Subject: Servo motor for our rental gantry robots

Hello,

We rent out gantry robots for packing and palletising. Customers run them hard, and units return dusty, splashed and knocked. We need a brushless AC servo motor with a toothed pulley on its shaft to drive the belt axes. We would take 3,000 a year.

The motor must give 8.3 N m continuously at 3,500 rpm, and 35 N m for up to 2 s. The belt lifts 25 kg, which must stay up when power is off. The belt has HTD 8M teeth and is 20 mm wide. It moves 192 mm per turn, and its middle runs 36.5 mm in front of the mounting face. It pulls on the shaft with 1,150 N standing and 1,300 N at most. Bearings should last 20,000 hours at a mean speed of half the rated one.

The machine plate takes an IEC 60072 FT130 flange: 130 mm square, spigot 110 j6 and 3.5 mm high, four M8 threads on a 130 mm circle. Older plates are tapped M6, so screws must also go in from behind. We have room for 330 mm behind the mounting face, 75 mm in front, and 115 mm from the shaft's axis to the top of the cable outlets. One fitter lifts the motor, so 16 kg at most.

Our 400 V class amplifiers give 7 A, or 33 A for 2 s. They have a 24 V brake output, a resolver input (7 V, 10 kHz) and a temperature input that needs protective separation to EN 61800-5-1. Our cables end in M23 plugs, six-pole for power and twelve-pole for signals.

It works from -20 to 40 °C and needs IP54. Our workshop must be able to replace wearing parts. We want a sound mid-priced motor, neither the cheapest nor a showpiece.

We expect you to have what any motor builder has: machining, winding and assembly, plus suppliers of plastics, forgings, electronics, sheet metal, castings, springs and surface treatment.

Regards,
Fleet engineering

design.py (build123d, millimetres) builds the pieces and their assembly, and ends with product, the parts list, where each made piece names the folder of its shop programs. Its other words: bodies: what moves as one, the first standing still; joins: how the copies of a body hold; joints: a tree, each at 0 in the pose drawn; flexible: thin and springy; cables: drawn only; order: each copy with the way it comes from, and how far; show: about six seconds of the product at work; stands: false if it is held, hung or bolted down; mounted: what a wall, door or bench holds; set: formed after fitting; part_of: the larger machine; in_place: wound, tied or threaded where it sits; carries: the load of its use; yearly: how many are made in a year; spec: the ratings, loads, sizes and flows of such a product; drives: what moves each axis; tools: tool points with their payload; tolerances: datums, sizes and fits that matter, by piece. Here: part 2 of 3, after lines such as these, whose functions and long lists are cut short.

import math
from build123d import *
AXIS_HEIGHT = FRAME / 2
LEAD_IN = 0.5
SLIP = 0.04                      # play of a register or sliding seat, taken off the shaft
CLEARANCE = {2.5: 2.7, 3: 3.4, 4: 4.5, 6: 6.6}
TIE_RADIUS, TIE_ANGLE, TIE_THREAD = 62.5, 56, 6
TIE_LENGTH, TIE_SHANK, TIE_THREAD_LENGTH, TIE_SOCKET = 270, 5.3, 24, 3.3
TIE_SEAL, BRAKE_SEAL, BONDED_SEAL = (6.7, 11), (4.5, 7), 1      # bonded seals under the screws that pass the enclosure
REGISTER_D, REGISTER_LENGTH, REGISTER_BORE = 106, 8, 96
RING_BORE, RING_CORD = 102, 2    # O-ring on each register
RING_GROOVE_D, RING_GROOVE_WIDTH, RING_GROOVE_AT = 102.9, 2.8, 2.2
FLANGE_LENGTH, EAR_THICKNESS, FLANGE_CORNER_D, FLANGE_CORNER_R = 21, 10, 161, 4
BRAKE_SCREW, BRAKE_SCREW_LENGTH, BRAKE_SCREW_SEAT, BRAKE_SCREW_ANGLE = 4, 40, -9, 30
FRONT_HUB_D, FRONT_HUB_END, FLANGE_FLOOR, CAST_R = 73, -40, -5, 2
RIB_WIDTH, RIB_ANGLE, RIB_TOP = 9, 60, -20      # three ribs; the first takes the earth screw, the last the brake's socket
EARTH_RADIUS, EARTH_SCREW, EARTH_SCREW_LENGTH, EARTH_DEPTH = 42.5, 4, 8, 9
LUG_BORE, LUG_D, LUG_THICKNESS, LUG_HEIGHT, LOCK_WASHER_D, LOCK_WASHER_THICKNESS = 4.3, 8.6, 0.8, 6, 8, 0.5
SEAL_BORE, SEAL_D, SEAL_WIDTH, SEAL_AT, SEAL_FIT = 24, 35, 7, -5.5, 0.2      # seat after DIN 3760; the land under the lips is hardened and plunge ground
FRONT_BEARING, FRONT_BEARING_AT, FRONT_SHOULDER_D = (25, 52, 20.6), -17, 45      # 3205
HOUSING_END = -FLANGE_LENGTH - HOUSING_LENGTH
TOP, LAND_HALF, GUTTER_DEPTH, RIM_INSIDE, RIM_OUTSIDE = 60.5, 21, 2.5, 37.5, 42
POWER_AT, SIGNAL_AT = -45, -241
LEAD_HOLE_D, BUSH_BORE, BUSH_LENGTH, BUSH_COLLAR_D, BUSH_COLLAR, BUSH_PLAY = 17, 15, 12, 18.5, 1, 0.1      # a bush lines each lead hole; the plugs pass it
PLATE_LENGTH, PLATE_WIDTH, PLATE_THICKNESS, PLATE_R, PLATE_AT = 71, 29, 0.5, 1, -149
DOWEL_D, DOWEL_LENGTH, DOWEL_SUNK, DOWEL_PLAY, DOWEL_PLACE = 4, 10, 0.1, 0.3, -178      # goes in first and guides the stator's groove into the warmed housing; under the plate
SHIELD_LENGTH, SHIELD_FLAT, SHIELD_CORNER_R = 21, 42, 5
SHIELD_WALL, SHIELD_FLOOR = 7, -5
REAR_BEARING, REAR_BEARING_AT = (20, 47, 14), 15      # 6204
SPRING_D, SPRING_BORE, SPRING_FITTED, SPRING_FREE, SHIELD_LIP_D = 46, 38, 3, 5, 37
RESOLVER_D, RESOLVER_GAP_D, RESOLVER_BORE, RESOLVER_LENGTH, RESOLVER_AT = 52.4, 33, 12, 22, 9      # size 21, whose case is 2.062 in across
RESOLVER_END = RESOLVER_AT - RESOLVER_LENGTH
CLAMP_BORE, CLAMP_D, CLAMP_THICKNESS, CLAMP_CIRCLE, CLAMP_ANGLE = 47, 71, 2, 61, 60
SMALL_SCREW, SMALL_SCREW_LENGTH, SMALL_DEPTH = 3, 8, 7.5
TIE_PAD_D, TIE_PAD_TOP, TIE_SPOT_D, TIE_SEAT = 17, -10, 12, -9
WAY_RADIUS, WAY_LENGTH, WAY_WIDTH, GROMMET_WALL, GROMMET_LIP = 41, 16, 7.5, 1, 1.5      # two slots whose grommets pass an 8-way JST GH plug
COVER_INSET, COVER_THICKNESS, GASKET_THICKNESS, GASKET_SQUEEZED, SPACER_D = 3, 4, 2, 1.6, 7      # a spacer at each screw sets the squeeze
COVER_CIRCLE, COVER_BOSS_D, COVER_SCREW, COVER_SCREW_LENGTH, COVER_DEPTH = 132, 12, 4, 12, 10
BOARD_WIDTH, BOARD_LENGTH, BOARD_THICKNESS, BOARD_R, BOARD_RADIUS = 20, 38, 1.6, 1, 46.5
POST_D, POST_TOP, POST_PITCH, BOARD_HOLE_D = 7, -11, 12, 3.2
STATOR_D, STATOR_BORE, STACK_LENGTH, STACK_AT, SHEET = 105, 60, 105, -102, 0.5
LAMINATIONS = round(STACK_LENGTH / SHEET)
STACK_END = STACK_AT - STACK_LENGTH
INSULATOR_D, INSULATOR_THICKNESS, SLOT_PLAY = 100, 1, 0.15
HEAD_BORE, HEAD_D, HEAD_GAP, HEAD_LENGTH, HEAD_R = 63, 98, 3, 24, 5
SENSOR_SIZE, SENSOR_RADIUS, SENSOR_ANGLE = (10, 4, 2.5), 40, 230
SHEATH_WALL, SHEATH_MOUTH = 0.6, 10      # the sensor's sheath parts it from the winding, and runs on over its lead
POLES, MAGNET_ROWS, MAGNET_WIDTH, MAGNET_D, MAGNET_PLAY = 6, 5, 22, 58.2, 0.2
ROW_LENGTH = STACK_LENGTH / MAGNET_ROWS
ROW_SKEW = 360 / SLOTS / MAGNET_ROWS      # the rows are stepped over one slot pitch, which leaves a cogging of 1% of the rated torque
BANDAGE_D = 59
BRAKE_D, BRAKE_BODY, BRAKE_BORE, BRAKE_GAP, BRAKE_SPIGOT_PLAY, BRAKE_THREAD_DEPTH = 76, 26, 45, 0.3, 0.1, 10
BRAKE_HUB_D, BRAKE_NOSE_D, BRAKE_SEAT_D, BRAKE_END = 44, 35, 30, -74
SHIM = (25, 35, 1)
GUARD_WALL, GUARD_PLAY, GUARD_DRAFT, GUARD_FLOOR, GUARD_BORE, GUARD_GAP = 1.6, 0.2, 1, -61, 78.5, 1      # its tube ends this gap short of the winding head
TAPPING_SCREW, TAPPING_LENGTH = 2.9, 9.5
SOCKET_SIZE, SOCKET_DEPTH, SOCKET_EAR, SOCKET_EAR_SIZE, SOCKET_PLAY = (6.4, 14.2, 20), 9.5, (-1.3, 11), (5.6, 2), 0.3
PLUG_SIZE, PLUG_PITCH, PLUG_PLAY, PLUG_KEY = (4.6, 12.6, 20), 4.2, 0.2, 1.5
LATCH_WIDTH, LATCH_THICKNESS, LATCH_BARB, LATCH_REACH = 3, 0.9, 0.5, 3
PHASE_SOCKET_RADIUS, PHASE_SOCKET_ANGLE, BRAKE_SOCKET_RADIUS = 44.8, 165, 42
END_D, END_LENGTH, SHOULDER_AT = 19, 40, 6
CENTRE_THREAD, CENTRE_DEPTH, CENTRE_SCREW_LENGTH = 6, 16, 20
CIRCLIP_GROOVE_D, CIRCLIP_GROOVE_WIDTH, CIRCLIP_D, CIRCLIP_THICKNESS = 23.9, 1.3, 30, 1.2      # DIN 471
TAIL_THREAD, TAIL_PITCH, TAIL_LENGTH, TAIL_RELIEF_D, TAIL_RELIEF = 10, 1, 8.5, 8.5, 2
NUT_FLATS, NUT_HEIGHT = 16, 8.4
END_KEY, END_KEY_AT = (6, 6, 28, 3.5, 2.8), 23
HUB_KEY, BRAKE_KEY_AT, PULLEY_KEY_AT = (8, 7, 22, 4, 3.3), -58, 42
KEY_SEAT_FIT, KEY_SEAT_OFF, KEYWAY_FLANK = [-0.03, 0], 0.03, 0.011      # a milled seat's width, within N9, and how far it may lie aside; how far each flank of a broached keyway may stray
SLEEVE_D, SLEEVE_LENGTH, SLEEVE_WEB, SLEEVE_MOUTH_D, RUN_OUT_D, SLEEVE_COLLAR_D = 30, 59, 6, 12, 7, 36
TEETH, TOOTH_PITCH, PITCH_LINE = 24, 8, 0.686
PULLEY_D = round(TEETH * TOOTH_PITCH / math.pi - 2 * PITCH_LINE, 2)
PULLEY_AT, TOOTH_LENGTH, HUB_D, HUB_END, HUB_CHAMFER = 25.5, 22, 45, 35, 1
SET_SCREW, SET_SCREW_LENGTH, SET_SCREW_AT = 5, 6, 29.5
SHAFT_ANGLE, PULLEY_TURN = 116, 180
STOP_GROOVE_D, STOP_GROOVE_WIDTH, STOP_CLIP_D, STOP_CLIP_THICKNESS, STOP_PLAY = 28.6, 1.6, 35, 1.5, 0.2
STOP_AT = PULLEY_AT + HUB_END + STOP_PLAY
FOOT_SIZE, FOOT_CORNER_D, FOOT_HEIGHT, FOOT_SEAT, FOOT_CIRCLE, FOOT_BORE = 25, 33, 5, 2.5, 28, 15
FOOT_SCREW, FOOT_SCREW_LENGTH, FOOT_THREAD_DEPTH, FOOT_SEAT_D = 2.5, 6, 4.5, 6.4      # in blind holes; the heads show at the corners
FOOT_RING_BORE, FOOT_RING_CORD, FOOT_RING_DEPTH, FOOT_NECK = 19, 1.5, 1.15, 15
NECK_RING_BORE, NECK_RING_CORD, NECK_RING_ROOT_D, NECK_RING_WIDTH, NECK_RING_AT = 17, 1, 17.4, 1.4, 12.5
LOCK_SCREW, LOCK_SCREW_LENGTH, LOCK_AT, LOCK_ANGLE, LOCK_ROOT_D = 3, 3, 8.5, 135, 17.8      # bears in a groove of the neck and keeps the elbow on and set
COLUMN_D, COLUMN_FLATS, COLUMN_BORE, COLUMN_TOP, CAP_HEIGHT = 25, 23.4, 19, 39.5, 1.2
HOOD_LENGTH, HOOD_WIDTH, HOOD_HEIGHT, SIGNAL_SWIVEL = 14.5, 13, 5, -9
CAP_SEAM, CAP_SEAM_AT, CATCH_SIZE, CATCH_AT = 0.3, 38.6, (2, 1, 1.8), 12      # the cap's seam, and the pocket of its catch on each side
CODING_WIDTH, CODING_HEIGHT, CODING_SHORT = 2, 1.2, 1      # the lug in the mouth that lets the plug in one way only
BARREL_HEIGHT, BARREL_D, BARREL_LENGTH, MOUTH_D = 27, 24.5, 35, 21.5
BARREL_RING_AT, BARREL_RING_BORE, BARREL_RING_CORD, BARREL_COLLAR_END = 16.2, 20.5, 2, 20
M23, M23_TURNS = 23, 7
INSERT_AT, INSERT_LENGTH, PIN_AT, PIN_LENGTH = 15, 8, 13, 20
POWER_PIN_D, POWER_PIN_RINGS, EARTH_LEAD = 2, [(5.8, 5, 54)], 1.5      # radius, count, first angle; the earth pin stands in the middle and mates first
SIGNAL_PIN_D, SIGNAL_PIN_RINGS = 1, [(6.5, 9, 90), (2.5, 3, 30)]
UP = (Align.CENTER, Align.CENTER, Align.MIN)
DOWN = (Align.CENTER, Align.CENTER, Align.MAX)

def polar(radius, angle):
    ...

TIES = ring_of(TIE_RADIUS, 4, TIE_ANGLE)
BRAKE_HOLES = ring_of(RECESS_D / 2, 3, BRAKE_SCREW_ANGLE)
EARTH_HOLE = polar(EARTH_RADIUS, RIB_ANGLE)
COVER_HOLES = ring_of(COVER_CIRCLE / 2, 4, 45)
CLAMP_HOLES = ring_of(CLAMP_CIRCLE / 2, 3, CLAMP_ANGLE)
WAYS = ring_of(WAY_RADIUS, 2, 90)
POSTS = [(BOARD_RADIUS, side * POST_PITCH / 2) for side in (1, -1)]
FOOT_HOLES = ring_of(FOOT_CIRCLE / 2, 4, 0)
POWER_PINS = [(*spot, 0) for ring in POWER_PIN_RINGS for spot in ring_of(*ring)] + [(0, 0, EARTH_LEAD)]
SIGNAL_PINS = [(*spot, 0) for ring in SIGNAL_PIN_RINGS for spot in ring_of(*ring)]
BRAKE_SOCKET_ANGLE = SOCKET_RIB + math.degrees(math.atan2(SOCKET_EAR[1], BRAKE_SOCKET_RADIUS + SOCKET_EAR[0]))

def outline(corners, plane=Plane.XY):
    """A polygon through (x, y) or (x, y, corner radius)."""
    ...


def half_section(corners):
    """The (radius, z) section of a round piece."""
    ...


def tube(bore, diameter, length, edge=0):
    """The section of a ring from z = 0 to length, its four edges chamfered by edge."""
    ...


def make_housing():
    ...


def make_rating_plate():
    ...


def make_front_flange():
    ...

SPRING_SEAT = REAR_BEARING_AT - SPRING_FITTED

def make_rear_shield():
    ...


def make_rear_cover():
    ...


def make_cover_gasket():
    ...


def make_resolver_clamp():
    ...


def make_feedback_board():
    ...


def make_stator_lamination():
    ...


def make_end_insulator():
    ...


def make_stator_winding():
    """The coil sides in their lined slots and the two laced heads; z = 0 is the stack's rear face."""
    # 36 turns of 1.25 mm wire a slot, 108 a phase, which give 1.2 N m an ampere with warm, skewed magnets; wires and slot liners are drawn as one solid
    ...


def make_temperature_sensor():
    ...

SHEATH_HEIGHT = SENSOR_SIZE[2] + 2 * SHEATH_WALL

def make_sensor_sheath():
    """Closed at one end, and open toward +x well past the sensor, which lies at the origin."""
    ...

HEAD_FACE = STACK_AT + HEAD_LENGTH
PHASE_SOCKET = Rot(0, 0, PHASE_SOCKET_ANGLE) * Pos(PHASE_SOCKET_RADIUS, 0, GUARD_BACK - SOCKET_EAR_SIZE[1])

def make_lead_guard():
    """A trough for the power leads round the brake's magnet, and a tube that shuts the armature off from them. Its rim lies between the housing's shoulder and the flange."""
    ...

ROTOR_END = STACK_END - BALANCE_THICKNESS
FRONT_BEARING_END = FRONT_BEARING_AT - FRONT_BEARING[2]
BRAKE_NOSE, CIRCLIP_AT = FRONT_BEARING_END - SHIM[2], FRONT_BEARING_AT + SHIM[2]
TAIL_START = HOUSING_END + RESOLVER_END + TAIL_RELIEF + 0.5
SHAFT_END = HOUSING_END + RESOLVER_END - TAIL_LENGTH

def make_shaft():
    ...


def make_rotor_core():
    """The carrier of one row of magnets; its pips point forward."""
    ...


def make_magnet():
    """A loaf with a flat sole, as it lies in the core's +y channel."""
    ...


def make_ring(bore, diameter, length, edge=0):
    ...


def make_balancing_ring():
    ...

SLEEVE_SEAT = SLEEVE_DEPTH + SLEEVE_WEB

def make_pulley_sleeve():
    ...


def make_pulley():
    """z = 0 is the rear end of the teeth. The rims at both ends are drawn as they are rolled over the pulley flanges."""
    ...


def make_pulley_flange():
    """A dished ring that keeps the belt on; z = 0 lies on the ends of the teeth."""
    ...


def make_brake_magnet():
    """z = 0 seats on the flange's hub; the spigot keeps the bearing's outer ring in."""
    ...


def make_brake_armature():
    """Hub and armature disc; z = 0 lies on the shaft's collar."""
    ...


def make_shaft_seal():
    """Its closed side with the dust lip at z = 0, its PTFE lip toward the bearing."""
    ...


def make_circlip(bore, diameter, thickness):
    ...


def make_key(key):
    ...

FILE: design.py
def make_bearing_rings(bore, diameter, width, rows=1):
    """Inner ring with its raceways, and outer ring with the sunk shields and the balls that run in it."""
    parting, shield, ball = bore + 0.32 * (diameter - bore), bore + 0.72 * (diameter - bore), 0.28 * (diameter - bore)
    races = [(0, 0, width / 2 + (k - (rows - 1) / 2) * (ball + 1)) for k in range(rows)]
    with BuildPart() as inner:
        revolve(tube(bore, parting, width), Axis.Z)
        with Locations(*races):
            Torus((bore + diameter) / 4, ball / 2 + 0.04, mode=Mode.SUBTRACT)
    with BuildPart() as outer:
        revolve(tube(shield, diameter, width, 0.3), Axis.Z)
        revolve(Pos(0, 0, LEAD_IN) * tube(parting + 0.5, shield, width - 2 * LEAD_IN), Axis.Z)
        with Locations(*races):
            Torus((bore + diameter) / 4, ball / 2)
    return inner.part, outer.part


def make_o_ring(bore, cord):
    with BuildPart() as ring:
        Torus((bore + cord) / 2, cord / 2)
    return ring.part


def make_grommet():
    """An oval one; z = 0 is the front of the shield's wall."""
    with BuildPart() as grommet:
        for grow, low, high, mode in ((0, SHIELD_FLOOR, 0, Mode.ADD), (GROMMET_WALL, 0, GROMMET_LIP, Mode.ADD), (GROMMET_WALL, SHIELD_FLOOR - GROMMET_LIP, SHIELD_FLOOR, Mode.ADD),
                                      (-GROMMET_WALL, SHIELD_FLOOR - GROMMET_LIP, GROMMET_LIP, Mode.SUBTRACT)):
            with BuildSketch(Plane.XY.offset(low)):
                SlotOverall(WAY_LENGTH + 2 * grow, WAY_WIDTH + 2 * grow)
            extrude(amount=high - low, mode=mode)
    return grommet.part


def plug_section(side, play=0):
    """The section of a plug, with the cut corner that is its key. side: 1 for the brake's, -1 for the winding's, so that neither fits the other."""
    x, y = side * (PLUG_SIZE[0] + play) / 2, (PLUG_SIZE[1] + play) / 2
    return outline([(x, -y), (x, y), (side * PLUG_KEY - x, y), (-x, y - PLUG_KEY), (-x, -y)])


PLUG_AT, LATCH_AT = SOCKET_SIZE[2] - SOCKET_DEPTH, SOCKET_SIZE[2] - LATCH_REACH


def make_socket(side):
    """Its leads leave at z = 0, beside the ear that is screwed down; the contacts are left out"""
    with BuildPart() as socket:
        Box(*SOCKET_SIZE, align=UP)
        with BuildSketch():
            SlotCenterPoint((SOCKET_EAR[0], SOCKET_EAR[1] - 2), SOCKET_EAR, SOCKET_EAR_SIZE[0])
            with Locations(SOCKET_EAR):
                Circle(CLEARANCE[SMALL_SCREW] / 2, mode=Mode.SUBTRACT)
        extrude(amount=SOCKET_EAR_SIZE[1])
        extrude(Pos(0, 0, PLUG_AT) * plug_section(side, PLUG_PLAY), SOCKET_DEPTH, dir=(0, 0, 1), mode=Mode.SUBTRACT)
        with Locations((side * SOCKET_SIZE[0] / 2, 0, LATCH_AT + PLUG_PLAY / 2)):
            Box(SOCKET_SIZE[0] / 2, LATCH_WIDTH + 2 * PLUG_PLAY, LATCH_REACH, align=DOWN, mode=Mode.SUBTRACT)
    return socket.part


def make_plug(side):
    """As it sits in its socket, the barb of its latch in the socket's window."""
    end, body, wall = PLUG_AT + PLUG_SIZE[2], PLUG_SIZE[0] / 2, SOCKET_SIZE[0] / 2
    under, over, tip = wall + PLUG_PLAY / 2, wall + PLUG_PLAY / 2 + LATCH_THICKNESS, LATCH_AT - 2
    latch = [(body, end), (over, end), (over, tip), (under, tip), (wall - LATCH_BARB, LATCH_AT - 0.5), (wall - LATCH_BARB, LATCH_AT), (under, LATCH_AT), (under, end - 2), (body, end - 2)]
    with BuildPart() as plug:
        extrude(Pos(0, 0, PLUG_AT) * plug_section(side), PLUG_SIZE[2], dir=(0, 0, 1))
        extrude(half_section([(side * x, z) for x, z in latch]), LATCH_WIDTH / 2, both=True)
    return plug.part


def make_lead_bush():
    """z = 0 is the top of its collar."""
    bore, body, collar = BUSH_BORE / 2, (LEAD_HOLE_D - BUSH_PLAY) / 2, (BUSH_COLLAR_D - BUSH_PLAY) / 2
    with BuildPart() as bush:
        revolve(half_section([(bore, 0, LEAD_IN), (collar, 0), (collar, -BUSH_COLLAR), (body, -BUSH_COLLAR), (body, -BUSH_LENGTH), (bore, -BUSH_LENGTH, LEAD_IN)]), Axis.Z)
    return bush.part


def make_dowel():
    with BuildPart() as dowel:
        Cylinder(DOWEL_D / 2, DOWEL_LENGTH, align=UP)
        chamfer(dowel.edges().filter_by(GeomType.CIRCLE), DOWEL_D / 10)
    return dowel.part


def make_earth_lug():
    with BuildPart() as lug:
        revolve(tube(LUG_BORE, LUG_D, LUG_THICKNESS), Axis.Z)
        with Locations((LUG_D / 2 - 0.2, 0, 0)):
            Box(1, 3, LUG_HEIGHT, align=(Align.MIN, Align.CENTER, Align.MIN))
    return lug.part


def hex_socket(flats, z):
    with BuildSketch(Plane.XY.offset(z)) as sketch:
        RegularPolygon(flats / 2, 6, major_radius=False)
    return sketch.sketch


CAP_HEADS = {2.5: (4.5, 2), 4: (7, 3), 6: (10, 5)}      # ISO 4762: head and key


def make_cap_screw(thread, length):
    head, key = CAP_HEADS[thread]
    with BuildPart() as screw:
        revolve(half_section([(0, -length), (0.4 * thread, -length), (thread / 2, 0.1 * thread - length), (thread / 2, 0), (head / 2, 0),
                              (head / 2, 0.9 * thread), (0.45 * head, thread), (0, thread)]), Axis.Z)
        extrude(hex_socket(key, thread), -0.55 * thread, mode=Mode.SUBTRACT)
    return screw.part


def make_tie_bolt():
    """A long socket bolt whose thread is rolled up from a slim shank."""
    head, key = CAP_HEADS[TIE_THREAD]
    thread, shank, run_out = TIE_THREAD / 2, TIE_SHANK / 2, TIE_THREAD_LENGTH - TIE_LENGTH
    with BuildPart() as bolt:
        revolve(half_section([(0, -TIE_LENGTH), (thread, -TIE_LENGTH), (thread, run_out), (shank, run_out), (shank, 0), (head / 2, 0),
                              (head / 2, TIE_THREAD - LEAD_IN), (head / 2 - LEAD_IN, TIE_THREAD), (0, TIE_THREAD)]), Axis.Z)
        extrude(hex_socket(key, TIE_THREAD), -TIE_SOCKET, mode=Mode.SUBTRACT)
    return bolt.part


def make_pan_screw(length):
    """ISO 7045 M3."""
    with BuildPart() as screw:
        revolve(half_section([(0, -length), (1.15, -length), (1.5, 0.35 - length), (1.5, 0), (2.8, 0), (2.8, 2.4, 1.3), (0, 2.4)]), Axis.Z)
        with BuildSketch(Plane.XY.offset(2.4)):
            Rectangle(3, 0.7)
            Rectangle(0.7, 3)
        extrude(amount=-1.4, mode=Mode.SUBTRACT)
    return screw.part


def make_tapping_screw():
    radius, head = TAPPING_SCREW / 2, 0.95 * TAPPING_SCREW
    with BuildPart() as screw:
        revolve(half_section([(0, -TAPPING_LENGTH), (0.3, -TAPPING_LENGTH), (radius, 2.3 - TAPPING_LENGTH), (radius, 0), (head, 0), (head, 2.4, 1), (0, 2.4)]), Axis.Z)
        with BuildSketch(Plane.XY.offset(2.4)):
            Rectangle(3, 0.7)
            Rectangle(0.7, 3)
        extrude(amount=-1.3, mode=Mode.SUBTRACT)
    return screw.part


def make_set_screw(thread, length):
    radius, point = thread / 2, 0.12 * thread
    with BuildPart() as screw:
        revolve(half_section([(0, 0), (0, -length), (radius - point, -length), (radius, point - length), (radius, 0)]), Axis.Z)
        extrude(hex_socket(radius, 0), -0.39 * length, mode=Mode.SUBTRACT)
    return screw.part


def make_tail_nut():
    bore, flat, corner = TAIL_THREAD / 2, NUT_FLATS / 2, 0.58 * NUT_FLATS
    with BuildPart() as nut:
        extrude(hex_socket(NUT_FLATS, 0), NUT_HEIGHT)
        revolve(half_section([(bore, 0), (flat, 0), (corner, 1), (corner, NUT_HEIGHT - 1), (flat, NUT_HEIGHT), (bore, NUT_HEIGHT)]), Axis.Z, mode=Mode.INTERSECT)
    return nut.part


# ---- Receptacles; z = 0 lies on the housing, the mouth looks along +x ----

def make_receptacle_foot():
    neck, root, lock, half = (COLUMN_BORE - SLIP) / 2, NECK_RING_ROOT_D / 2, LOCK_ROOT_D / 2, LOCK_SCREW / 2 - 0.3
    low, high = NECK_RING_AT - NECK_RING_WIDTH / 2, NECK_RING_AT + NECK_RING_WIDTH / 2
    with BuildPart() as foot:
        with BuildSketch():
            Rectangle(FOOT_SIZE, FOOT_SIZE, rotation=45)
            Circle(FOOT_CORNER_D / 2, mode=Mode.INTERSECT)
        extrude(amount=FOOT_HEIGHT)
        with Locations(*[(x, y, FOOT_HEIGHT) for x, y in FOOT_HOLES]):
            CounterBoreHole(CLEARANCE[FOOT_SCREW] / 2, FOOT_SEAT_D / 2, FOOT_HEIGHT - FOOT_SEAT)
        revolve(half_section([(0, 0), (neck, 0), (neck, LOCK_AT - half - neck + lock), (lock, LOCK_AT - half), (lock, LOCK_AT + half), (neck, LOCK_AT + half + neck - lock),
                              (neck, low), (root, low), (root, high), (neck, high), (neck, FOOT_NECK - LEAD_IN), (neck - LEAD_IN, FOOT_NECK), (0, FOOT_NECK)]), Axis.Z)
        Hole(FOOT_BORE / 2)
        revolve(tube(FOOT_RING_BORE - 0.5, FOOT_RING_BORE + 4, FOOT_RING_DEPTH), Axis.Z, mode=Mode.SUBTRACT)
    return foot.part


LOCK = Plane((0, 0, LOCK_AT), z_dir=(*polar(1, LOCK_ANGLE), 0))


def coding_lug(start, end):
    """The lug along the top of the barrel's bore, between two depths."""
    with BuildPart() as lug:
        with Locations((0, COLUMN_BORE / 2 - CODING_HEIGHT, start)):
            Box(CODING_WIDTH, CODING_HEIGHT + 0.3, end - start, align=(Align.CENTER, Align.MIN, Align.MIN))
    return lug.part


def cap_seam():
    with BuildPart() as seam:
        with BuildSketch(Plane.XY.offset(CAP_SEAM_AT)):
            Circle(COLUMN_D / 2 - CAP_SEAM)
            Rectangle(COLUMN_D, COLUMN_FLATS - 2 * CAP_SEAM, mode=Mode.INTERSECT)
            Rectangle(HOOD_LENGTH - CAP_SEAM, HOOD_WIDTH - 2 * CAP_SEAM, align=(Align.MIN, Align.CENTER))
        kept = extrude(amount=CAP_SEAM, mode=Mode.PRIVATE)
        with Locations((0, 0, CAP_SEAM_AT)):
            Box(2 * HOOD_LENGTH + 1, COLUMN_D, CAP_SEAM, align=UP)
        add(kept, mode=Mode.SUBTRACT)
    return seam.part


BARREL = Plane.YZ.shift_origin((0, 0, BARREL_HEIGHT))


def make_receptacle_elbow():
    groove = BARREL_RING_CORD / 2 + 0.2
    thread = [(M23 / 2 - 0.5 * (k % 2 == 0), BARREL_COLLAR_END + 0.5 + k / 2) for k in range(2 * M23_TURNS + 1)]
    with BuildPart() as barrel:
        revolve(half_section([(0, 0), (M23 / 2, 0), (M23 / 2, BARREL_RING_AT - groove), (BARREL_RING_BORE / 2, BARREL_RING_AT - groove),
                              (BARREL_RING_BORE / 2, BARREL_RING_AT + groove), (BARREL_D / 2, BARREL_RING_AT + groove), (BARREL_D / 2, BARREL_COLLAR_END),
                              *thread, (MOUTH_D / 2, thread[-1][1] + 0.5), (MOUTH_D / 2, BARREL_LENGTH - 0.4), (MOUTH_D / 2 - 0.4, BARREL_LENGTH), (0, BARREL_LENGTH)]), Axis.Z)
    with BuildPart() as elbow:
        with BuildSketch(Plane.XY.offset(FOOT_HEIGHT)):
            Circle(COLUMN_D / 2)
            Rectangle(COLUMN_D, COLUMN_FLATS, mode=Mode.INTERSECT)
        extrude(amount=COLUMN_TOP - FOOT_HEIGHT)
        add(BARREL * barrel.part)
        with Locations((0, 0, COLUMN_TOP)):
            Box(HOOD_LENGTH, HOOD_WIDTH, HOOD_HEIGHT, align=(Align.MIN, Align.CENTER, Align.MAX))
        revolve(half_section([(0, COLUMN_TOP), (COLUMN_FLATS / 2 - 0.2, COLUMN_TOP), (COLUMN_FLATS / 2 - 0.2, COLUMN_TOP + CAP_HEIGHT / 2),
                              (COLUMN_D / 4, COLUMN_TOP + CAP_HEIGHT), (0, COLUMN_TOP + CAP_HEIGHT)]), Axis.Z)
        Cylinder(COLUMN_BORE / 2, COLUMN_TOP - 1.5, align=UP, mode=Mode.SUBTRACT)
        with Locations(BARREL):
            Cylinder(COLUMN_BORE / 2 - 1, BARREL_LENGTH, align=UP, mode=Mode.SUBTRACT)
        with Locations(BARREL.offset(INSERT_AT)):
            Cylinder(COLUMN_BORE / 2, BARREL_LENGTH, align=UP, mode=Mode.SUBTRACT)
        add(BARREL * coding_lug(INSERT_AT, BARREL_LENGTH - CODING_SHORT))
        add(cap_seam(), mode=Mode.SUBTRACT)
        with Locations(*[(CATCH_AT, side * (HOOD_WIDTH - CATCH_SIZE[1]) / 2, CAP_SEAM_AT) for side in (1, -1)]):
            Box(*CATCH_SIZE, align=DOWN, mode=Mode.SUBTRACT)
        with Locations(LOCK):
            Cylinder(LOCK_SCREW / 2, COLUMN_D, align=UP, mode=Mode.SUBTRACT)
    return elbow.part


def make_contact(diameter):
    """A pin with the collar that keeps it in the insert."""
    radius, collar = diameter / 2, INSERT_AT - PIN_AT + INSERT_LENGTH / 2
    with BuildPart() as contact:
        revolve(half_section([(0, 0), (radius, 0), (radius, collar), (radius + 0.4, collar), (radius + 0.4, collar + 1), (radius, collar + 1),
                              (radius, PIN_LENGTH, 0.8 * radius), (0, PIN_LENGTH)]), Axis.Z)
    return contact.part


def make_insert(pins, contact):
    with BuildPart() as insert:
        Cylinder(COLUMN_BORE / 2, INSERT_LENGTH, align=UP)
        add(coding_lug(0, INSERT_LENGTH), mode=Mode.SUBTRACT)
        with Locations(*[(x, y, PIN_AT - INSERT_AT + lead) for x, y, lead in pins]):
            add(contact, mode=Mode.SUBTRACT)
    return insert.part


# ---- Places ----

def on_axis(x, turn=0):
    """A piece's Z along the shaft, its origin at x."""
    return Plane((x, 0, AXIS_HEIGHT), x_dir=(0, 1, 0), z_dir=(1, 0, 0)).location * Rot(0, 0, turn)


def on_shaft(x, turn=0):
    return on_axis(x, SHAFT_ANGLE + turn)


def backward(x, spot=(0, 0)):
    """A piece's Z toward the rear."""
    return on_axis(x) * Pos(*spot) * Rot(0, 180, 0)


def on_top(x):
    return Pos(x, 0, AXIS_HEIGHT + TOP)


def swivelled(x):
    """A receptacle's elbow as it is turned on its foot."""
    return on_top(x) * Rot(0, 0, SIGNAL_SWIVEL if x == SIGNAL_AT else 0)


def in_barrel(x, depth, spot=(0, 0)):
    return swivelled(x) * BARREL.offset(depth).location * Pos(*spot)


def at(x, spot):
    """The point at x whose place about the shaft is spot."""
    return [x, spot[0], AXIS_HEIGHT + spot[1]]


def on_row(row, pole=0):
    """A core or one of its magnets; the rows count from the front."""
    return on_shaft(STACK_AT - (row + 1) * ROW_LENGTH, (row - (MAGNET_ROWS - 1) / 2) * ROW_SKEW + pole * 360 / POLES)


IN_GUARD = on_axis(0) * PHASE_SOCKET
ON_RIB = on_axis(RIB_TOP, BRAKE_SOCKET_ANGLE) * Pos(BRAKE_SOCKET_RADIUS, 0) * Rot(180, 0, 0)
ON_HEAD = on_axis(STACK_END - HEAD_LENGTH - SHEATH_HEIGHT / 2, SENSOR_ANGLE) * Pos(SENSOR_RADIUS, 0) * Rot(0, 0, 90) * Pos(-SHEATH_MOUTH / 2, 0)
COVER_AT = HOUSING_END - SHIELD_LENGTH - GASKET_SQUEEZED
LUG_AT = RIB_TOP - LOCK_WASHER_THICKNESS
RING_AT = RING_GROOVE_AT + RING_GROOVE_WIDTH / 2

if __name__ == "__main__":
    lamination, insulator, magnet, balancing_ring = make_stator_lamination(), make_end_insulator(), make_magnet(), make_balancing_ring()
    front_inner, front_outer = make_bearing_rings(*FRONT_BEARING, rows=2)
    rear_inner, rear_outer = make_bearing_rings(*REAR_BEARING)
    pulley_flange, hub_key, grommet = make_pulley_flange(), make_key(HUB_KEY), make_grommet()
    foot, elbow = make_receptacle_foot(), make_receptacle_elbow()
    power_contact, signal_contact = make_contact(POWER_PIN_D), make_contact(SIGNAL_PIN_D)
    register_ring, foot_ring, barrel_ring = make_o_ring(RING_BORE, RING_CORD), make_o_ring(FOOT_RING_BORE, FOOT_RING_CORD), make_o_ring(BARREL_RING_BORE, BARREL_RING_CORD)
    tie_bolt, brake_screw = make_tie_bolt(), make_cap_screw(BRAKE_SCREW, BRAKE_SCREW_LENGTH)
    cover_screw, small_screw = make_cap_screw(COVER_SCREW, COVER_SCREW_LENGTH), make_pan_screw(SMALL_SCREW_LENGTH)
    foot_screw, lead_bush, lock_washer = make_cap_screw(FOOT_SCREW, FOOT_SCREW_LENGTH), make_lead_bush(), make_ring(LUG_BORE, LOCK_WASHER_D, LOCK_WASHER_THICKNESS)
    tie_seal, brake_seal, spacer = make_ring(*TIE_SEAL, BONDED_SEAL), make_ring(*BRAKE_SEAL, BONDED_SEAL), make_ring(CLEARANCE[COVER_SCREW], SPACER_D, GASKET_SQUEEZED)
    rotor_core, shim = make_rotor_core(), make_ring(*SHIM)
    neck_ring, lock_screw = make_o_ring(NECK_RING_BORE, NECK_RING_CORD), make_set_screw(LOCK_SCREW, LOCK_SCREW_LENGTH)
    assembly = Compound(children=[
        on_axis(-FLANGE_LENGTH) * make_housing(),  # Housing-1
        on_axis(0) * make_front_flange(),  # Front flange-1
        on_axis(HOUSING_END) * make_rear_shield(),  # Rear shield-1
        backward(HOUSING_END - SHIELD_LENGTH) * make_cover_gasket(),  # Cover gasket-1
        backward(COVER_AT) * make_rear_cover(),  # Rear cover-1
        on_top(PLATE_AT) * make_rating_plate(),  # Rating plate-1
        *[on_axis(x) * register_ring for x in (-FLANGE_LENGTH - RING_AT, HOUSING_END + RING_AT)],  # Register O-ring
        *[backward(HOUSING_END + TIE_SEAT, spot) * tie_seal for spot in TIES],  # Tie bolt seal
        *[backward(HOUSING_END + TIE_SEAT - BONDED_SEAL, spot) * tie_bolt for spot in TIES],  # Tie bolt
        *[backward(HOUSING_END - SHIELD_LENGTH, spot) * spacer for spot in COVER_HOLES],  # Cover spacer
        *[backward(COVER_AT - COVER_THICKNESS, spot) * cover_screw for spot in COVER_HOLES],  # Cover screw, thread lock
        *[on_axis(STACK_END + k * SHEET) * lamination for k in range(LAMINATIONS)],  # Stator lamination
        on_top(DOWEL_PLACE) * Pos(0, 0, -DOWEL_SUNK - DOWEL_LENGTH) * make_dowel(),  # Stator dowel-1
        *[on_axis(x) * insulator for x in (STACK_END - INSULATOR_THICKNESS, STACK_AT)],  # End insulator
        on_axis(STACK_END) * make_stator_winding(),  # Stator winding-1
        ON_HEAD * make_temperature_sensor(),  # Temperature sensor-1
        ON_HEAD * make_sensor_sheath(),  # Sensor sheath-1
        on_axis(0) * make_lead_guard(),  # Lead guard-1
        IN_GUARD * make_socket(-1),  # Phase socket-1
        IN_GUARD * make_plug(-1),  # Phase plug-1
        IN_GUARD * Pos(*SOCKET_EAR) * Rot(180, 0, 0) * make_tapping_screw(),  # Phase socket screw-1
        ON_RIB * make_socket(1),  # Brake socket-1
        ON_RIB * make_plug(1),  # Brake plug-1
        ON_RIB * Pos(*SOCKET_EAR, SOCKET_EAR_SIZE[1]) * small_screw,  # Brake socket screw, thread lock-1
        backward(LUG_AT, EARTH_HOLE) * Rot(0, 0, 270 - RIB_ANGLE) * make_earth_lug(),  # Earth lug-1
        *[backward(x, EARTH_HOLE) * lock_washer for x in (RIB_TOP, LUG_AT - LUG_THICKNESS)],  # Toothed lock washer
        backward(LUG_AT - LUG_THICKNESS - LOCK_WASHER_THICKNESS, EARTH_HOLE) * make_cap_screw(EARTH_SCREW, EARTH_SCREW_LENGTH),  # Earth screw-1
        *[on_axis(HOUSING_END) * Pos(*spot) * grommet for spot in WAYS],  # Grommet
        on_axis(SEAL_AT) * make_shaft_seal(),  # Shaft seal-1
        on_axis(FRONT_BEARING_END) * front_outer,  # Front bearing outer-1
        on_shaft(FRONT_BEARING_END) * front_inner,  # Front bearing inner-1
        *[on_shaft(x) * shim for x in (BRAKE_NOSE, FRONT_BEARING_AT)],  # Shim pack
        on_shaft(CIRCLIP_AT) * make_circlip(CIRCLIP_GROOVE_D, CIRCLIP_D, CIRCLIP_THICKNESS),  # Circlip-1
        on_axis(HOUSING_END + REAR_BEARING_AT) * rear_outer,  # Rear bearing outer-1
        on_shaft(HOUSING_END + REAR_BEARING_AT) * rear_inner,  # Rear bearing inner-1
        on_axis(HOUSING_END + SPRING_SEAT) * make_ring(SPRING_BORE, SPRING_D, SPRING_FITTED),  # Wave spring-1
        on_axis(FRONT_HUB_END) * make_brake_magnet(),  # Brake magnet-1
        on_shaft(BRAKE_END) * make_brake_armature(),  # Brake armature-1
        *[on_axis(BRAKE_SCREW_SEAT) * Pos(*spot) * brake_seal for spot in BRAKE_HOLES],  # Brake screw seal
        *[on_axis(BRAKE_SCREW_SEAT + BONDED_SEAL) * Pos(*spot) * brake_screw for spot in BRAKE_HOLES],  # Brake screw, thread lock
        on_shaft(0) * make_shaft(),  # Shaft-1
        *[on_row(row) * rotor_core for row in range(MAGNET_ROWS)],  # Rotor core
        *[on_row(row, pole) * magnet for row in range(MAGNET_ROWS) for pole in range(POLES)],  # Magnet
        on_shaft(STACK_END) * make_ring(MAGNET_D, BANDAGE_D, STACK_LENGTH),  # Rotor bandage-1
        *[place * balancing_ring for place in (on_row(0) * Pos(0, 0, ROW_LENGTH), on_shaft(ROTOR_END))],  # Balancing ring
        on_axis(HOUSING_END + RESOLVER_END) * make_ring(RESOLVER_GAP_D + 0.3, RESOLVER_D - SLIP, RESOLVER_LENGTH, 0.3),  # Resolver stator-1
        on_shaft(HOUSING_END + RESOLVER_END) * make_ring(RESOLVER_BORE, RESOLVER_GAP_D - 0.3, RESOLVER_LENGTH, 0.3),  # Resolver rotor-1
        on_shaft(HOUSING_END + RESOLVER_END) * Rot(0, 180, 0) * make_tail_nut(),  # Resolver nut, thread lock-1
        on_axis(HOUSING_END + RESOLVER_END - CLAMP_THICKNESS) * make_resolver_clamp(),  # Resolver clamp-1
        *[backward(HOUSING_END + RESOLVER_END - CLAMP_THICKNESS, spot) * small_screw for spot in CLAMP_HOLES],  # Clamp screw, thread lock
        backward(HOUSING_END + POST_TOP, (BOARD_RADIUS, 0)) * make_feedback_board(),  # Feedback board-1
        *[backward(HOUSING_END + POST_TOP - BOARD_THICKNESS, spot) * small_screw for spot in POSTS],  # Board screw, thread lock
        on_shaft(END_KEY_AT) * Pos(END_D / 2 - END_KEY[3], 0) * make_key(END_KEY),  # Shaft key-1
        on_shaft(BRAKE_KEY_AT) * Pos(BRAKE_SEAT_D / 2 - HUB_KEY[3], 0) * hub_key,  # Hub key-1
        on_shaft(PULLEY_KEY_AT, PULLEY_TURN) * Pos(SLEEVE_D / 2 - HUB_KEY[3], 0) * hub_key,  # Hub key-2
        on_shaft(SHOULDER_AT) * make_pulley_sleeve(),  # Pulley sleeve-1
        on_shaft(SHOULDER_AT + SLEEVE_SEAT) * make_cap_screw(CENTRE_THREAD, CENTRE_SCREW_LENGTH),  # Centre screw, thread lock-1
        on_shaft(PULLEY_AT, PULLEY_TURN) * make_pulley(),  # Pulley-1
        on_shaft(PULLEY_AT) * Rot(0, 180, 0) * pulley_flange,  # Pulley flange-1
        on_shaft(PULLEY_AT + TOOTH_LENGTH) * pulley_flange,  # Pulley flange-2
        on_shaft(STOP_AT) * make_circlip(STOP_GROOVE_D, STOP_CLIP_D, STOP_CLIP_THICKNESS),  # Pulley circlip-1
        on_shaft(PULLEY_AT + SET_SCREW_AT, PULLEY_TURN) * Rot(0, -90, 0) * Pos(0, 0, (SLEEVE_D - SLIP) / 2 + SET_SCREW_LENGTH) * make_set_screw(SET_SCREW, SET_SCREW_LENGTH),  # Set screw, thread lock-1
        *[on_top(x) * Pos(0, 0, FOOT_RING_DEPTH / 2) * foot_ring for x in (POWER_AT, SIGNAL_AT)],  # Foot O-ring
        *[on_top(x) * lead_bush for x in (POWER_AT, SIGNAL_AT)],  # Lead bush
        *[on_top(x) * Pos(*spot, FOOT_SEAT) * foot_screw for x in (POWER_AT, SIGNAL_AT) for spot in FOOT_HOLES],  # Receptacle screw, thread lock
        *[on_top(x) * Pos(0, 0, NECK_RING_AT) * neck_ring for x in (POWER_AT, SIGNAL_AT)],  # Neck O-ring
        *[swivelled(x) * LOCK.offset(LOCK_ROOT_D / 2 + LOCK_SCREW_LENGTH).location * lock_screw for x in (POWER_AT, SIGNAL_AT)],  # Elbow screw, thread lock
        *[in_barrel(x, BARREL_RING_AT) * barrel_ring for x in (POWER_AT, SIGNAL_AT)],  # Barrel O-ring
        on_top(POWER_AT) * foot,  # Power receptacle foot-1
        swivelled(POWER_AT) * elbow,  # Power receptacle elbow-1
        in_barrel(POWER_AT, INSERT_AT) * make_insert(POWER_PINS, power_contact),  # Power insert-1
        *[in_barrel(POWER_AT, PIN_AT, spot) * power_contact for spot in POWER_PINS],  # Power contact
        on_top(SIGNAL_AT) * foot,  # Signal receptacle foot-1
        swivelled(SIGNAL_AT) * elbow,  # Signal receptacle elbow-1
        in_barrel(SIGNAL_AT, INSERT_AT) * make_insert(SIGNAL_PINS, signal_contact),  # Signal insert-1
        *[in_barrel(SIGNAL_AT, PIN_AT, spot) * signal_contact for spot in SIGNAL_PINS],  # Signal contact
    ])


def copies(name, count):
    return [f"{name}-{k + 1}" for k in range(count)]


FORE, AFT, ABOVE, BELOW, ACROSS = [1, 0, 0], [-1, 0, 0], [0, 0, 1], [0, 0, -1], [0, 1, 0]
STACK, CORES, MAGNETS = copies("Stator lamination", LAMINATIONS), copies("Rotor core", MAGNET_ROWS), copies("Magnet", POLES * MAGNET_ROWS)
FOOT_UNIT = "square flange with swivel neck for an angled M23 housing"
POWER_UNIT = "M23 power receptacle, angled, for a swivel flange, keyed insert with 5 pins and leading earth, 630 V 28 A"
SIGNAL_UNIT = "M23 signal receptacle, angled, for a swivel flange, keyed insert with 12 pins, 160 V 7 A"
PHASE_UNIT = "latching connector, 3 poles at 4.2 mm, key A, 600 V 13 A, 35 A for 2 s, 150 C"
BRAKE_PLUG_UNIT = "latching connector, 3 poles at 4.2 mm with leading earth, key B, 600 V 13 A, 35 A for 2 s, 150 C"
BEARING_UNIT = "double-row angular-contact ball bearing 3205 A-2Z, 25 x 52 x 20.6, C 22 kN"
ELBOW_THREADS = [{"male": False, "d": LOCK_SCREW, "pitch": 0.5, "from": list(LOCK.offset(COLUMN_D / 2).origin), "to": list(LOCK.offset(COLUMN_BORE / 2).origin)}]
BRAKE_UNIT = "permanent-magnet holding brake 24 V 18 W 12 N m"
RESOLVER_UNIT = "brushless resolver size 21, 2 poles, 7 V 10 kHz"
RATED_TORQUE, PEAK_TORQUE, RATED_RPM = 8.3, 35, 3500
BELT_PULL, PEAK_BELT_PULL, BELT_LOAD_KG = 1150, 1300, 25      # both strands on the shaft: the standing tension that keeps the belt in mesh at peak torque, and the most; the mass that the belt lifts


def outward(angle):
    return [0, *polar(1, SHAFT_ANGLE + angle)]


def put(names, way, travel):
    return {"put": names if isinstance(names, list) else [names], "from": way, "travel": travel}


def wire(diameter, colour, *points):
    return {"d": diameter, "finish": colour + " plastic", "through": [["frame", *point] for point in points]}


def round_shaft(x, radius, angle, way):
    """A point of a lead at that place about the shaft; way is its direction, or 1 or -1 where it runs round the shaft."""
    return at(x, polar(radius, angle)), way if isinstance(way, list) else [0, *polar(way, angle + 90)]


def arc(length):
    """The angle that a lead covers in that length."""
    return math.degrees(length / LEAD_RADIUS)


def pole_of(place, pole, z, way):
    """Where the lead of pole -1, 0 or 1 meets a socket or its plug."""
    return list((place * Pos(0, pole * PLUG_PITCH, z)).position), way


def from_power_contact(contact, side, radius):
    """The way from a power contact down through elbow, foot and housing wall, and round to that side; the upper contacts take the outside of the bend."""
    y, z, lead = POWER_PINS[contact]
    x = POWER_AT - 0.8 * z
    return [(at(POWER_AT + PIN_AT + lead, (y, TOP + BARREL_HEIGHT + z)), AFT), (at(x, (0.8 * y, TOP + BARREL_HEIGHT + z - PIN_AT - 0.8 * z)), BELOW),
            (at(x, (0.8 * y, radius + LEAD_BEND + 0.5)), BELOW), round_shaft(x, radius, 90 + side * arc(LEAD_BEND + 2) - arc(0.8 * y), side)]


def phase_lead(k):
    """From a power contact round the trough, and back into the phase plug."""
    turn, bend, end = PHASE_SOCKET_ANGLE - arc(PLUG_PITCH + LEAD_BEND), LEAD_BEND + LEAD_PITCH * k, PHASE_PLUG_END
    first = LEAD_BEND + LEAD_PITCH * (2 - k)
    return [*from_power_contact(k + 1, 1, LEAD_RADIUS), round_shaft(end - first, LEAD_RADIUS, turn - arc(bend + first), 1), round_shaft(end, LEAD_RADIUS, turn - arc(bend), FORE),
            round_shaft(end + bend, LEAD_RADIUS, turn, 1), pole_of(IN_GUARD, k - 1, PLUG_END, AFT)]


def winding_lead(k):
    """From the phase socket round the guard's tube to the winding head; it is long enough for the socket to be screwed on before the guard goes in."""
    level, radius, start = HEAD_FACE + 4.3, LEAD_RADIUS - 0.7 + LEAD_PITCH * k, PHASE_SOCKET_ANGLE + arc((k - 1) * PLUG_PITCH - LEAD_BEND - 1)
    return [pole_of(IN_GUARD, k - 1, 0, AFT), round_shaft(level, radius, start, -1), round_shaft(level, radius, 110, -1), round_shaft(level, radius, 80 - 12 * k, -1),
            (at(HEAD_FACE, polar(LEAD_RADIUS, 60 - 12 * k)), [-0.7, *polar(-0.7, 150 - 12 * k)])]


def brake_lead(contact, pole):
    """From a power contact the other way round the trough to the brake plug, which so reaches its socket while the flange stands 45 mm off."""
    radius, level = LEAD_RADIUS - 2.4 * pole, GUARD_FLOOR + 2
    return [*from_power_contact(contact, -1, radius), round_shaft(level, radius, 20, -1), round_shaft(level, radius, BRAKE_SOCKET_ANGLE + arc(LEAD_BEND + 1 - pole * PLUG_PITCH), -1),
            pole_of(ON_RIB, pole, PLUG_END, FORE)]

def behind_socket(pole):
    """Out of the brake socket, and back round in the flange's ring."""
    turn, bend = BRAKE_SOCKET_ANGLE + arc(PLUG_PITCH + 5.5), 5.5 + (pole + 1) * LEAD_PITCH
    return [pole_of(ON_RIB, pole, 0, FORE), round_shaft(RIB_TOP + bend, BRAKE_SOCKET_RADIUS, turn, 1), round_shaft(RIB_TOP, BRAKE_SOCKET_RADIUS, turn + arc(bend), AFT)]


def seat_fit(key, radius, z):
    """The width of a key seat, which is the diameter of its round ends, and its place."""
    return [{"at": [radius, 0, z + key[2] / 2], "size": KEY_SEAT_FIT}, {"at": [radius, key[0] / 2, z], "place": KEY_SEAT_OFF}]


def flanks(key, radius, z):
    """Both flanks of a hub's keyway."""
    return [{"at": [radius, side * key[0] / 2, z], "place": KEYWAY_FLANK} for side in (1, -1)]


def through_way(way, level):
    """Through one of the shield's holes, and round toward the board."""
    y, z = WAYS[way]
    return [(at(HOUSING_END + REGISTER_LENGTH, (y, z)), AFT), (at(HOUSING_END + SHIELD_FLOOR, (y, z)), AFT), (at(level, (y + HOUSING_END + SHIELD_FLOOR - level, z)), ACROSS)]


LEAD_RADIUS, LEAD_BEND, LEAD_PITCH, PLUG_END = 43.5, 8, 2.7, PLUG_AT + PLUG_SIZE[2]
PHASE_PLUG_END = PHASE_SOCKET.position.Z + PLUG_END
PLUG_LEVEL, PLUG_MOUTH = HOUSING_END + POST_TOP - BOARD_THICKNESS - 2.2, BOARD_LENGTH / 2 - 1
RESOLVER_PLUG, SENSOR_PLUG = 3.6, -6.1      # places across the board
LUG_END = [hole + reach for hole, reach in zip(EARTH_HOLE, polar(LUG_D / 2 + 0.3, RIB_ANGLE - 90))]
SIGNAL_CONTACTS = in_barrel(SIGNAL_AT, PIN_AT).position

product = {
    "name": "AC servo motor with timing pulley",
    "yearly": 3000,
    "pieces": {
        "Housing": {"folder": "housing", "material": "aluminium 6063-T6", "finish": "black paint"},
        "Front flange": {"folder": "front_flange", "material": "aluminium A356", "finish": "#5d6463 paint",
                         "threads": [{"male": False, "d": TIE_THREAD, "pitch": 1, "from": [x, y, 0], "to": [x, y, -FLANGE_LENGTH]} for x, y in TIES]},
        "Rear shield": {"folder": "rear_shield", "material": "aluminium A356", "finish": "black paint"},
        "Rear cover": {"folder": "rear_cover", "material": "aluminium 5052-H32", "finish": "black paint"},
        "Cover gasket": {"folder": "cover_gasket", "material": "rubber NBR", "finish": "black rubber"},      # 50 Shore A
        "Rating plate": {"folder": "rating_plate", "material": "aluminium 5052-H32", "finish": "aluminium"},
        "Stator lamination": {"folder": "stator_lamination", "material": "electrical steel M400-50A", "finish": "phosphated steel"},      # after EN 10106, 4 W/kg, with an insulating phosphate coat
        "End insulator": {"folder": "end_insulator", "material": "FR4", "finish": "#c4bf86 plastic"},      # glass-epoxy sheet of a heat-resistant grade, rated for 155 C
        "Shaft": {"folder": "shaft", "material": "steel C45", "finish": "steel",
                  "threads": [{"male": True, "d": TAIL_THREAD, "pitch": TAIL_PITCH, "from": [0, 0, SHAFT_END], "to": [0, 0, TAIL_START - TAIL_RELIEF]}]},
        "Rotor core": {"folder": "rotor_core", "material": "sintered steel", "finish": "steel"},      # soft-magnetic iron-phosphorus powder
        "Lead guard": {"folder": "lead_guard", "material": "PPS-GF40", "finish": "#8a7458 plastic"},
        "Balancing ring": {"folder": "balancing_ring", "material": "stainless steel 303", "finish": "stainless steel"},
        "Resolver clamp": {"folder": "resolver_clamp", "material": "galvanised steel DX51D", "finish": "zinc steel"},
        "Feedback board": {"folder": "feedback_board", "material": "FR4", "finish": "green plastic"},
        "Pulley sleeve": {"folder": "pulley_sleeve", "material": "steel C45", "finish": "#8a7050 phosphated steel"},
        "Pulley": {"folder": "pulley", "material": "steel C45", "finish": "#75614a phosphated steel", "set": True},
        "Pulley flange": {"folder": "pulley_flange", "material": "steel DC01", "finish": "#75614a phosphated steel"},
        "Tie bolt": {"folder": "tie_bolt", "material": "bolt steel 23MnB4", "finish": "zinc steel",
                     "threads": [{"male": True, "d": TIE_THREAD, "pitch": 1, "from": [0, 0, -TIE_LENGTH], "to": [0, 0, TIE_THREAD_LENGTH - TIE_LENGTH]}]},
        "Stator winding": {"bought": "enamelled copper wire, class F, wound as a three-phase star winding 400 V 7 A in lined slots", "material": "copper", "finish": "copper", "grams": 1250},
        "Temperature sensor": {"bought": "temperature sensor KTY 83-110 on a double-insulated 600 V lead", "finish": "white plastic", "grams": 1},
        "Sensor sheath": {"bought": "closed sheath of three polyimide plies, reinforced insulation after EN 61800-5-1 for 6 kV impulse", "finish": "#c8862a plastic", "grams": 0.3},
        "Phase socket": {"bought": PHASE_UNIT, "material": "PA6-GF30 V0", "finish": "black plastic", "grams": 3},
        "Phase plug": {"bought": PHASE_UNIT, "material": "PA6-GF30 V0", "finish": "black plastic", "grams": 2},
        "Brake socket": {"bought": BRAKE_PLUG_UNIT, "material": "PA6-GF30 V0", "finish": "white plastic", "grams": 3},
        "Brake plug": {"bought": BRAKE_PLUG_UNIT, "material": "PA6-GF30 V0", "finish": "white plastic", "grams": 2},
        "Phase socket screw": {"bought": "TAPPING 2.9x9.5"},
        "Brake socket screw, thread lock": {"bought": "ISO7045 M3x8"},
        "Magnet": {"bought": "NdFeB N38SH loaf magnet 20.8 x 22 x 4.1", "material": "steel", "finish": "nickel", "grams": 12},
        "Rotor bandage": {"bought": "glass-fibre banding tape", "finish": "#c8b878 plastic", "grams": 15},
        "Front bearing outer": {"bought": BEARING_UNIT, "material": "bearing steel 100Cr6", "finish": "steel", "grams": 125},
        "Front bearing inner": {"bought": BEARING_UNIT, "material": "bearing steel 100Cr6", "finish": "steel", "grams": 50},
        "Shim pack": {"bought": "shim rings DIN 988 25 x 35, chosen to make 0.7 to 1.3", "material": "spring steel", "finish": "steel"},
        "Rear bearing outer": {"bought": "BEARING 6204"},
        "Rear bearing inner": {"bought": "BEARING 6204"},
        "Wave spring": {"bought": f"wave spring {SPRING_D} x {SPRING_BORE}, free length {SPRING_FREE}, 150 N at {SPRING_FITTED}", "material": "spring steel", "finish": "steel", "grams": 4},
        "Circlip": {"bought": "circlip DIN 471 25 x 1.2", "material": "spring steel", "finish": "blackened steel", "flexible": True, "grams": 2},
        "Pulley circlip": {"bought": "circlip DIN 471 30 x 1.5", "material": "spring steel", "finish": "blackened steel", "flexible": True, "grams": 3},
        "Shaft seal": {"bought": "radial shaft seal 24 x 35 x 7 for dry running to 15 m/s: FKM case, PTFE lip and dust lip", "material": "rubber FKM", "finish": "brown rubber", "grams": 6},
        "Brake magnet": {"bought": BRAKE_UNIT, "material": "steel", "finish": "zinc steel", "grams": 560,
                         "threads": [{"male": False, "d": BRAKE_SCREW, "pitch": 0.7, "from": [x, y, 0], "to": [x, y, -BRAKE_THREAD_DEPTH]} for x, y in BRAKE_HOLES]},
        "Brake armature": {"bought": BRAKE_UNIT, "material": "steel", "finish": "steel", "grams": 320},
        "Resolver stator": {"bought": RESOLVER_UNIT, "material": "steel", "finish": "steel", "grams": 150},
        "Resolver rotor": {"bought": RESOLVER_UNIT, "material": "steel", "finish": "copper", "grams": 90},
        "Resolver nut, thread lock": {"bought": "ISO4032 M10x1"},
        "Shaft key": {"bought": "parallel key DIN 6885 A 6 x 6 x 28", "material": "steel C45", "finish": "steel"},
        "Hub key": {"bought": "parallel key DIN 6885 A 8 x 7 x 22", "material": "steel C45", "finish": "steel"},
        "Earth lug": {"bought": "ring cable lug M4, 1.5 mm2", "material": "copper", "finish": "tin"},
        "Toothed lock washer": {"bought": "toothed lock washer DIN 6798 A 4.3", "material": "spring steel", "finish": "zinc steel"},
        "Grommet": {"bought": "oval cable grommet 14 x 5.5 for a slot 16 x 7.5 in a 5 mm wall", "material": "rubber NBR", "finish": "black rubber"},
        "Lead bush": {"bought": "insulating collar bush 15 x 17 x 12", "material": "PA6", "finish": "white plastic"},
        "Stator dowel": {"bought": "ISO2338 4x10"},
        "Cover spacer": {"bought": "spacer ring 4.5 x 7 x 1.6", "material": "stainless steel 304", "finish": "stainless steel"},
        "Tie bolt seal": {"bought": "bonded seal 6.7 x 11 x 1, steel with an NBR lip", "material": "steel", "finish": "zinc steel"},
        "Brake screw seal": {"bought": "bonded seal 4.5 x 7 x 1, steel with an NBR lip", "material": "steel", "finish": "zinc steel"},
        "Register O-ring": {"bought": "ORING 102x2"},
        "Foot O-ring": {"bought": "ORING 19x1.5"},
        "Neck O-ring": {"bought": "ORING 17x1"},
        "Elbow screw, thread lock": {"bought": "ISO4026 M3x3", "finish": "zinc steel"},
        "Barrel O-ring": {"bought": "ORING 20.5x2"},
        "Centre screw, thread lock": {"bought": "ISO4762 M6x20", "finish": "blackened steel"},
        "Brake screw, thread lock": {"bought": "ISO4762 M4x40", "finish": "blackened steel"},
        "Cover screw, thread lock": {"bought": "ISO4762 M4x12"},
        "Earth screw": {"bought": "ISO4762 M4x8"},
        "Clamp screw, thread lock": {"bought": "ISO7045 M3x8"},
        "Board screw, thread lock": {"bought": "ISO7045 M3x8"},
        "Receptacle screw, thread lock": {"bought": "ISO4762 M2.5x6", "finish": "zinc steel"},
        "Set screw, thread lock": {"bought": "ISO4026 M5x6", "finish": "blackened steel"},
        "Power receptacle foot": {"bought": FOOT_UNIT, "material": "zinc", "finish": "#787d74 nickel", "grams": 16},
        "Power receptacle elbow": {"bought": POWER_UNIT, "material": "zinc", "finish": "#787d74 nickel", "grams": 65, "threads": ELBOW_THREADS},
        "Power insert": {"bought": POWER_UNIT, "material": "PA6", "finish": "black plastic", "grams": 3},
        "Power contact": {"bought": POWER_UNIT, "material": "brass", "finish": "gold"},
        "Signal receptacle foot": {"bought": FOOT_UNIT, "material": "zinc", "finish": "#787d74 nickel", "grams": 16},
        "Signal receptacle elbow": {"bought": SIGNAL_UNIT, "material": "zinc", "finish": "#787d74 nickel", "grams": 65, "threads": ELBOW_THREADS},
        "Signal insert": {"bought": SIGNAL_UNIT, "material": "PA6", "finish": "#24382f plastic", "grams": 3},
        "Signal contact": {"bought": SIGNAL_UNIT, "material": "brass", "finish": "gold"},
    },
    "bodies": {
        "frame": ["Housing-1"],
        "rotor": ["Shaft-1", *CORES, *MAGNETS, "Rotor bandage-1", *copies("Balancing ring", 2), "Front bearing inner-1", "Rear bearing inner-1", *copies("Shim pack", 2), "Circlip-1",
                  "Brake armature-1", "Resolver rotor-1", "Resolver nut, thread lock-1", "Shaft key-1", *copies("Hub key", 2), "Pulley sleeve-1", "Centre screw, thread lock-1",
                  "Pulley-1", *copies("Pulley flange", 2), "Pulley circlip-1", "Set screw, thread lock-1"],
    },
    "joins": [
        *[[sheet, below, "glue"] for sheet, below in zip(STACK[1:], STACK)],      # epoxy bonding varnish, baked at 200 C with the stack pressed on a mandrel
        *[[sheet, "Housing-1", "press"] for sheet in STACK],      # the stack is shrunk in as one
        ["Stator dowel-1", "Housing-1", "press"],      # m6 in a reamed hole, sealed in with retaining compound
        ["End insulator-1", STACK[0], "glue"], ["End insulator-2", STACK[-1], "glue"],
        ["Stator winding-1", STACK[0], "glue"], ["Sensor sheath-1", "Stator winding-1", "glue"], ["Temperature sensor-1", "Sensor sheath-1", "glue"],      # impregnating resin holds the winding in every sheet
        ["Phase plug-1", "Phase socket-1", "snap"], ["Brake plug-1", "Brake socket-1", "snap"],
        *[[ring, "Shaft-1", "press"] for ring in CORES + copies("Balancing ring", 2)],      # shrunk on warm
        *[[magnet, CORES[k // POLES], "glue"] for k, magnet in enumerate(MAGNETS)], ["Rotor bandage-1", "Magnet-1", "glue"],      # the bandage is cured on all magnets
        ["Front bearing inner-1", "Shaft-1", "press"], ["Rear bearing inner-1", "Shaft-1", "press"], ["Shaft seal-1", "Front flange-1", "press"],
        ["Pulley sleeve-1", "Shaft-1", "press"],      # a transition fit H7/k6 that only centres; key, shoulder and centre screw hold the sleeve
        *[["Pulley-1", flange, "stake"] for flange in copies("Pulley flange", 2)],      # the pulley's rims are rolled over them
        ["Rating plate-1", "Housing-1", "glue"],
        *[[f"{kind} insert-1", f"{kind} receptacle elbow-1", "press"] for kind in ("Power", "Signal")],
    ],
    "joints": [{"name": "shaft", "type": "hinge", "on": "frame", "moves": "rotor", "at": [0, 0, AXIS_HEIGHT], "axis": FORE}],
    "drives": [{"joint": "shaft", "by": ["Stator winding-1", "Magnet-1"], "rated": RATED_TORQUE, "peak": PEAK_TORQUE, "speed": RATED_RPM * 6, "brake": True}],
    "tools": [{"on": "Pulley-1", "at": at(PULLEY_AT + TOOTH_LENGTH / 2, (-PULLEY_D / 2 - PITCH_LINE, 0)), "payload_kg": BELT_LOAD_KG}],
    # The servo amplifier stands in a cabinet; all supplies come in through the two receptacles.
    # Motor: 3 x 400 V from the amplifier's bridge, 7 A rated and 33 A for 2 s, limited and fused there; power contacts 2 to 4, three leads of 1.5 mm2, phase plug and socket, winding.
    # Earth: power contact 6, a lead of 1.5 mm2, the leading middle pole of brake plug and socket, lug on the flange; the bare, clamped faces of the registers earth housing and shield.
    # Brake: 24 V 0.75 A from the amplifier's brake output, closed without current; power contacts 1 and 5, two leads of 0.5 mm2 insulated for 600 V, brake plug and socket.
    # Resolver: 7 V 10 kHz 60 mA from the amplifier's feedback input, sine and cosine back; signal receptacle, J1, board, J2, six cores.
    # Temperature sensor: 1 mA from the same input; signal receptacle, J1, board, J3, two cores. Sheath and lead give it protective separation from the winding.
    # The stop button is the cabinet's. It must let the amplifier slow the axis first, and after a fixed delay cut the brake's current and then the bridge,
    # even if the axis still moves. This is still to be settled with the buyer.
    "cables": [
        *[wire(2.4, colour, *way(k)) for k, colour in enumerate(("brown", "black", "grey")) for way in (phase_lead, winding_lead)],
        *[wire(diameter, colour, *brake_lead(contact, pole)) for diameter, colour, contact, pole in ((1.5, "red", 0, -1), (2.4, "green", 5, 0), (1.5, "blue", 4, 1))],
        *[wire(1.5, colour, *behind_socket(pole), round_shaft(FRONT_HUB_END, BRAKE_SOCKET_RADIUS, angle, AFT), (at(FRONT_HUB_END - 8, polar(BRAKE_D / 2, angle)), [-0.6, *polar(-0.8, angle)]))
          for colour, pole, angle in (("red", -1, BRAKE_SOCKET_ANGLE + 19), ("blue", 1, BRAKE_SOCKET_ANGLE + 28))],
        wire(2.4, "green", *behind_socket(0), round_shaft(LUG_AT - LUG_HEIGHT - 9, LEAD_RADIUS + 1.5, 5, 1), round_shaft(LUG_AT - LUG_HEIGHT - 9, LEAD_RADIUS, RIB_ANGLE - 18, 1),
             (at(LUG_AT - LUG_HEIGHT, LUG_END), FORE)),
        wire(3, "grey", (list(SIGNAL_CONTACTS), [*polar(-1, SIGNAL_SWIVEL), 0]), (at(SIGNAL_AT, (0, TOP + BARREL_HEIGHT - PIN_AT)), BELOW), (at(SIGNAL_AT, (0, TOP - 7)), BELOW),
             *through_way(0, PLUG_LEVEL), (at(PLUG_LEVEL, (BOARD_RADIUS, PLUG_MOUTH)), BELOW)),
        wire(2, "black", (at(HOUSING_END + RESOLVER_END, (0, -20)), AFT), (at(COVER_AT + 2.5, (5, -25.5)), [0, 0.7, -0.7]), (at(COVER_AT + 4, (28, -33)), ACROSS),
             (at(PLUG_LEVEL, (BOARD_RADIUS - RESOLVER_PLUG, -PLUG_MOUTH)), ABOVE)),
        wire(2, "white", *[(list((ON_HEAD * Pos(x, 0)).position), [0, *polar(1, SENSOR_ANGLE + 90)]) for x in (SENSOR_SIZE[0] / 2, SENSOR_SIZE[0] / 2 + SHEATH_MOUTH)],
             *through_way(1, PLUG_LEVEL), (at(PLUG_LEVEL, (41, -33)), [0, 0.8, 0.6]), (at(PLUG_LEVEL, (BOARD_RADIUS - SENSOR_PLUG, -PLUG_MOUTH)), ABOVE)),
    ],
    "order": [
        {"group": "stator", "steps": [
            {"put": ["End insulator-1"]}, *[put(sheet, FORE, 3) for sheet in STACK], put("End insulator-2", FORE, 3),
            {"put": ["Stator winding-1"], "in_place": "wound"}, put("Sensor sheath-1", AFT, 10), put("Temperature sensor-1", [0, *polar(1, SENSOR_ANGLE + 90)], 25)]},
        {"group": "flange", "steps": [
            {"put": ["Front flange-1"]}, put("Shaft seal-1", AFT, 45), put("Register O-ring-1", AFT, 25),
            put("Toothed lock washer-1", AFT, 25), put("Earth lug-1", AFT, 25), put("Toothed lock washer-2", AFT, 25), put("Earth screw-1", AFT, 35)]},
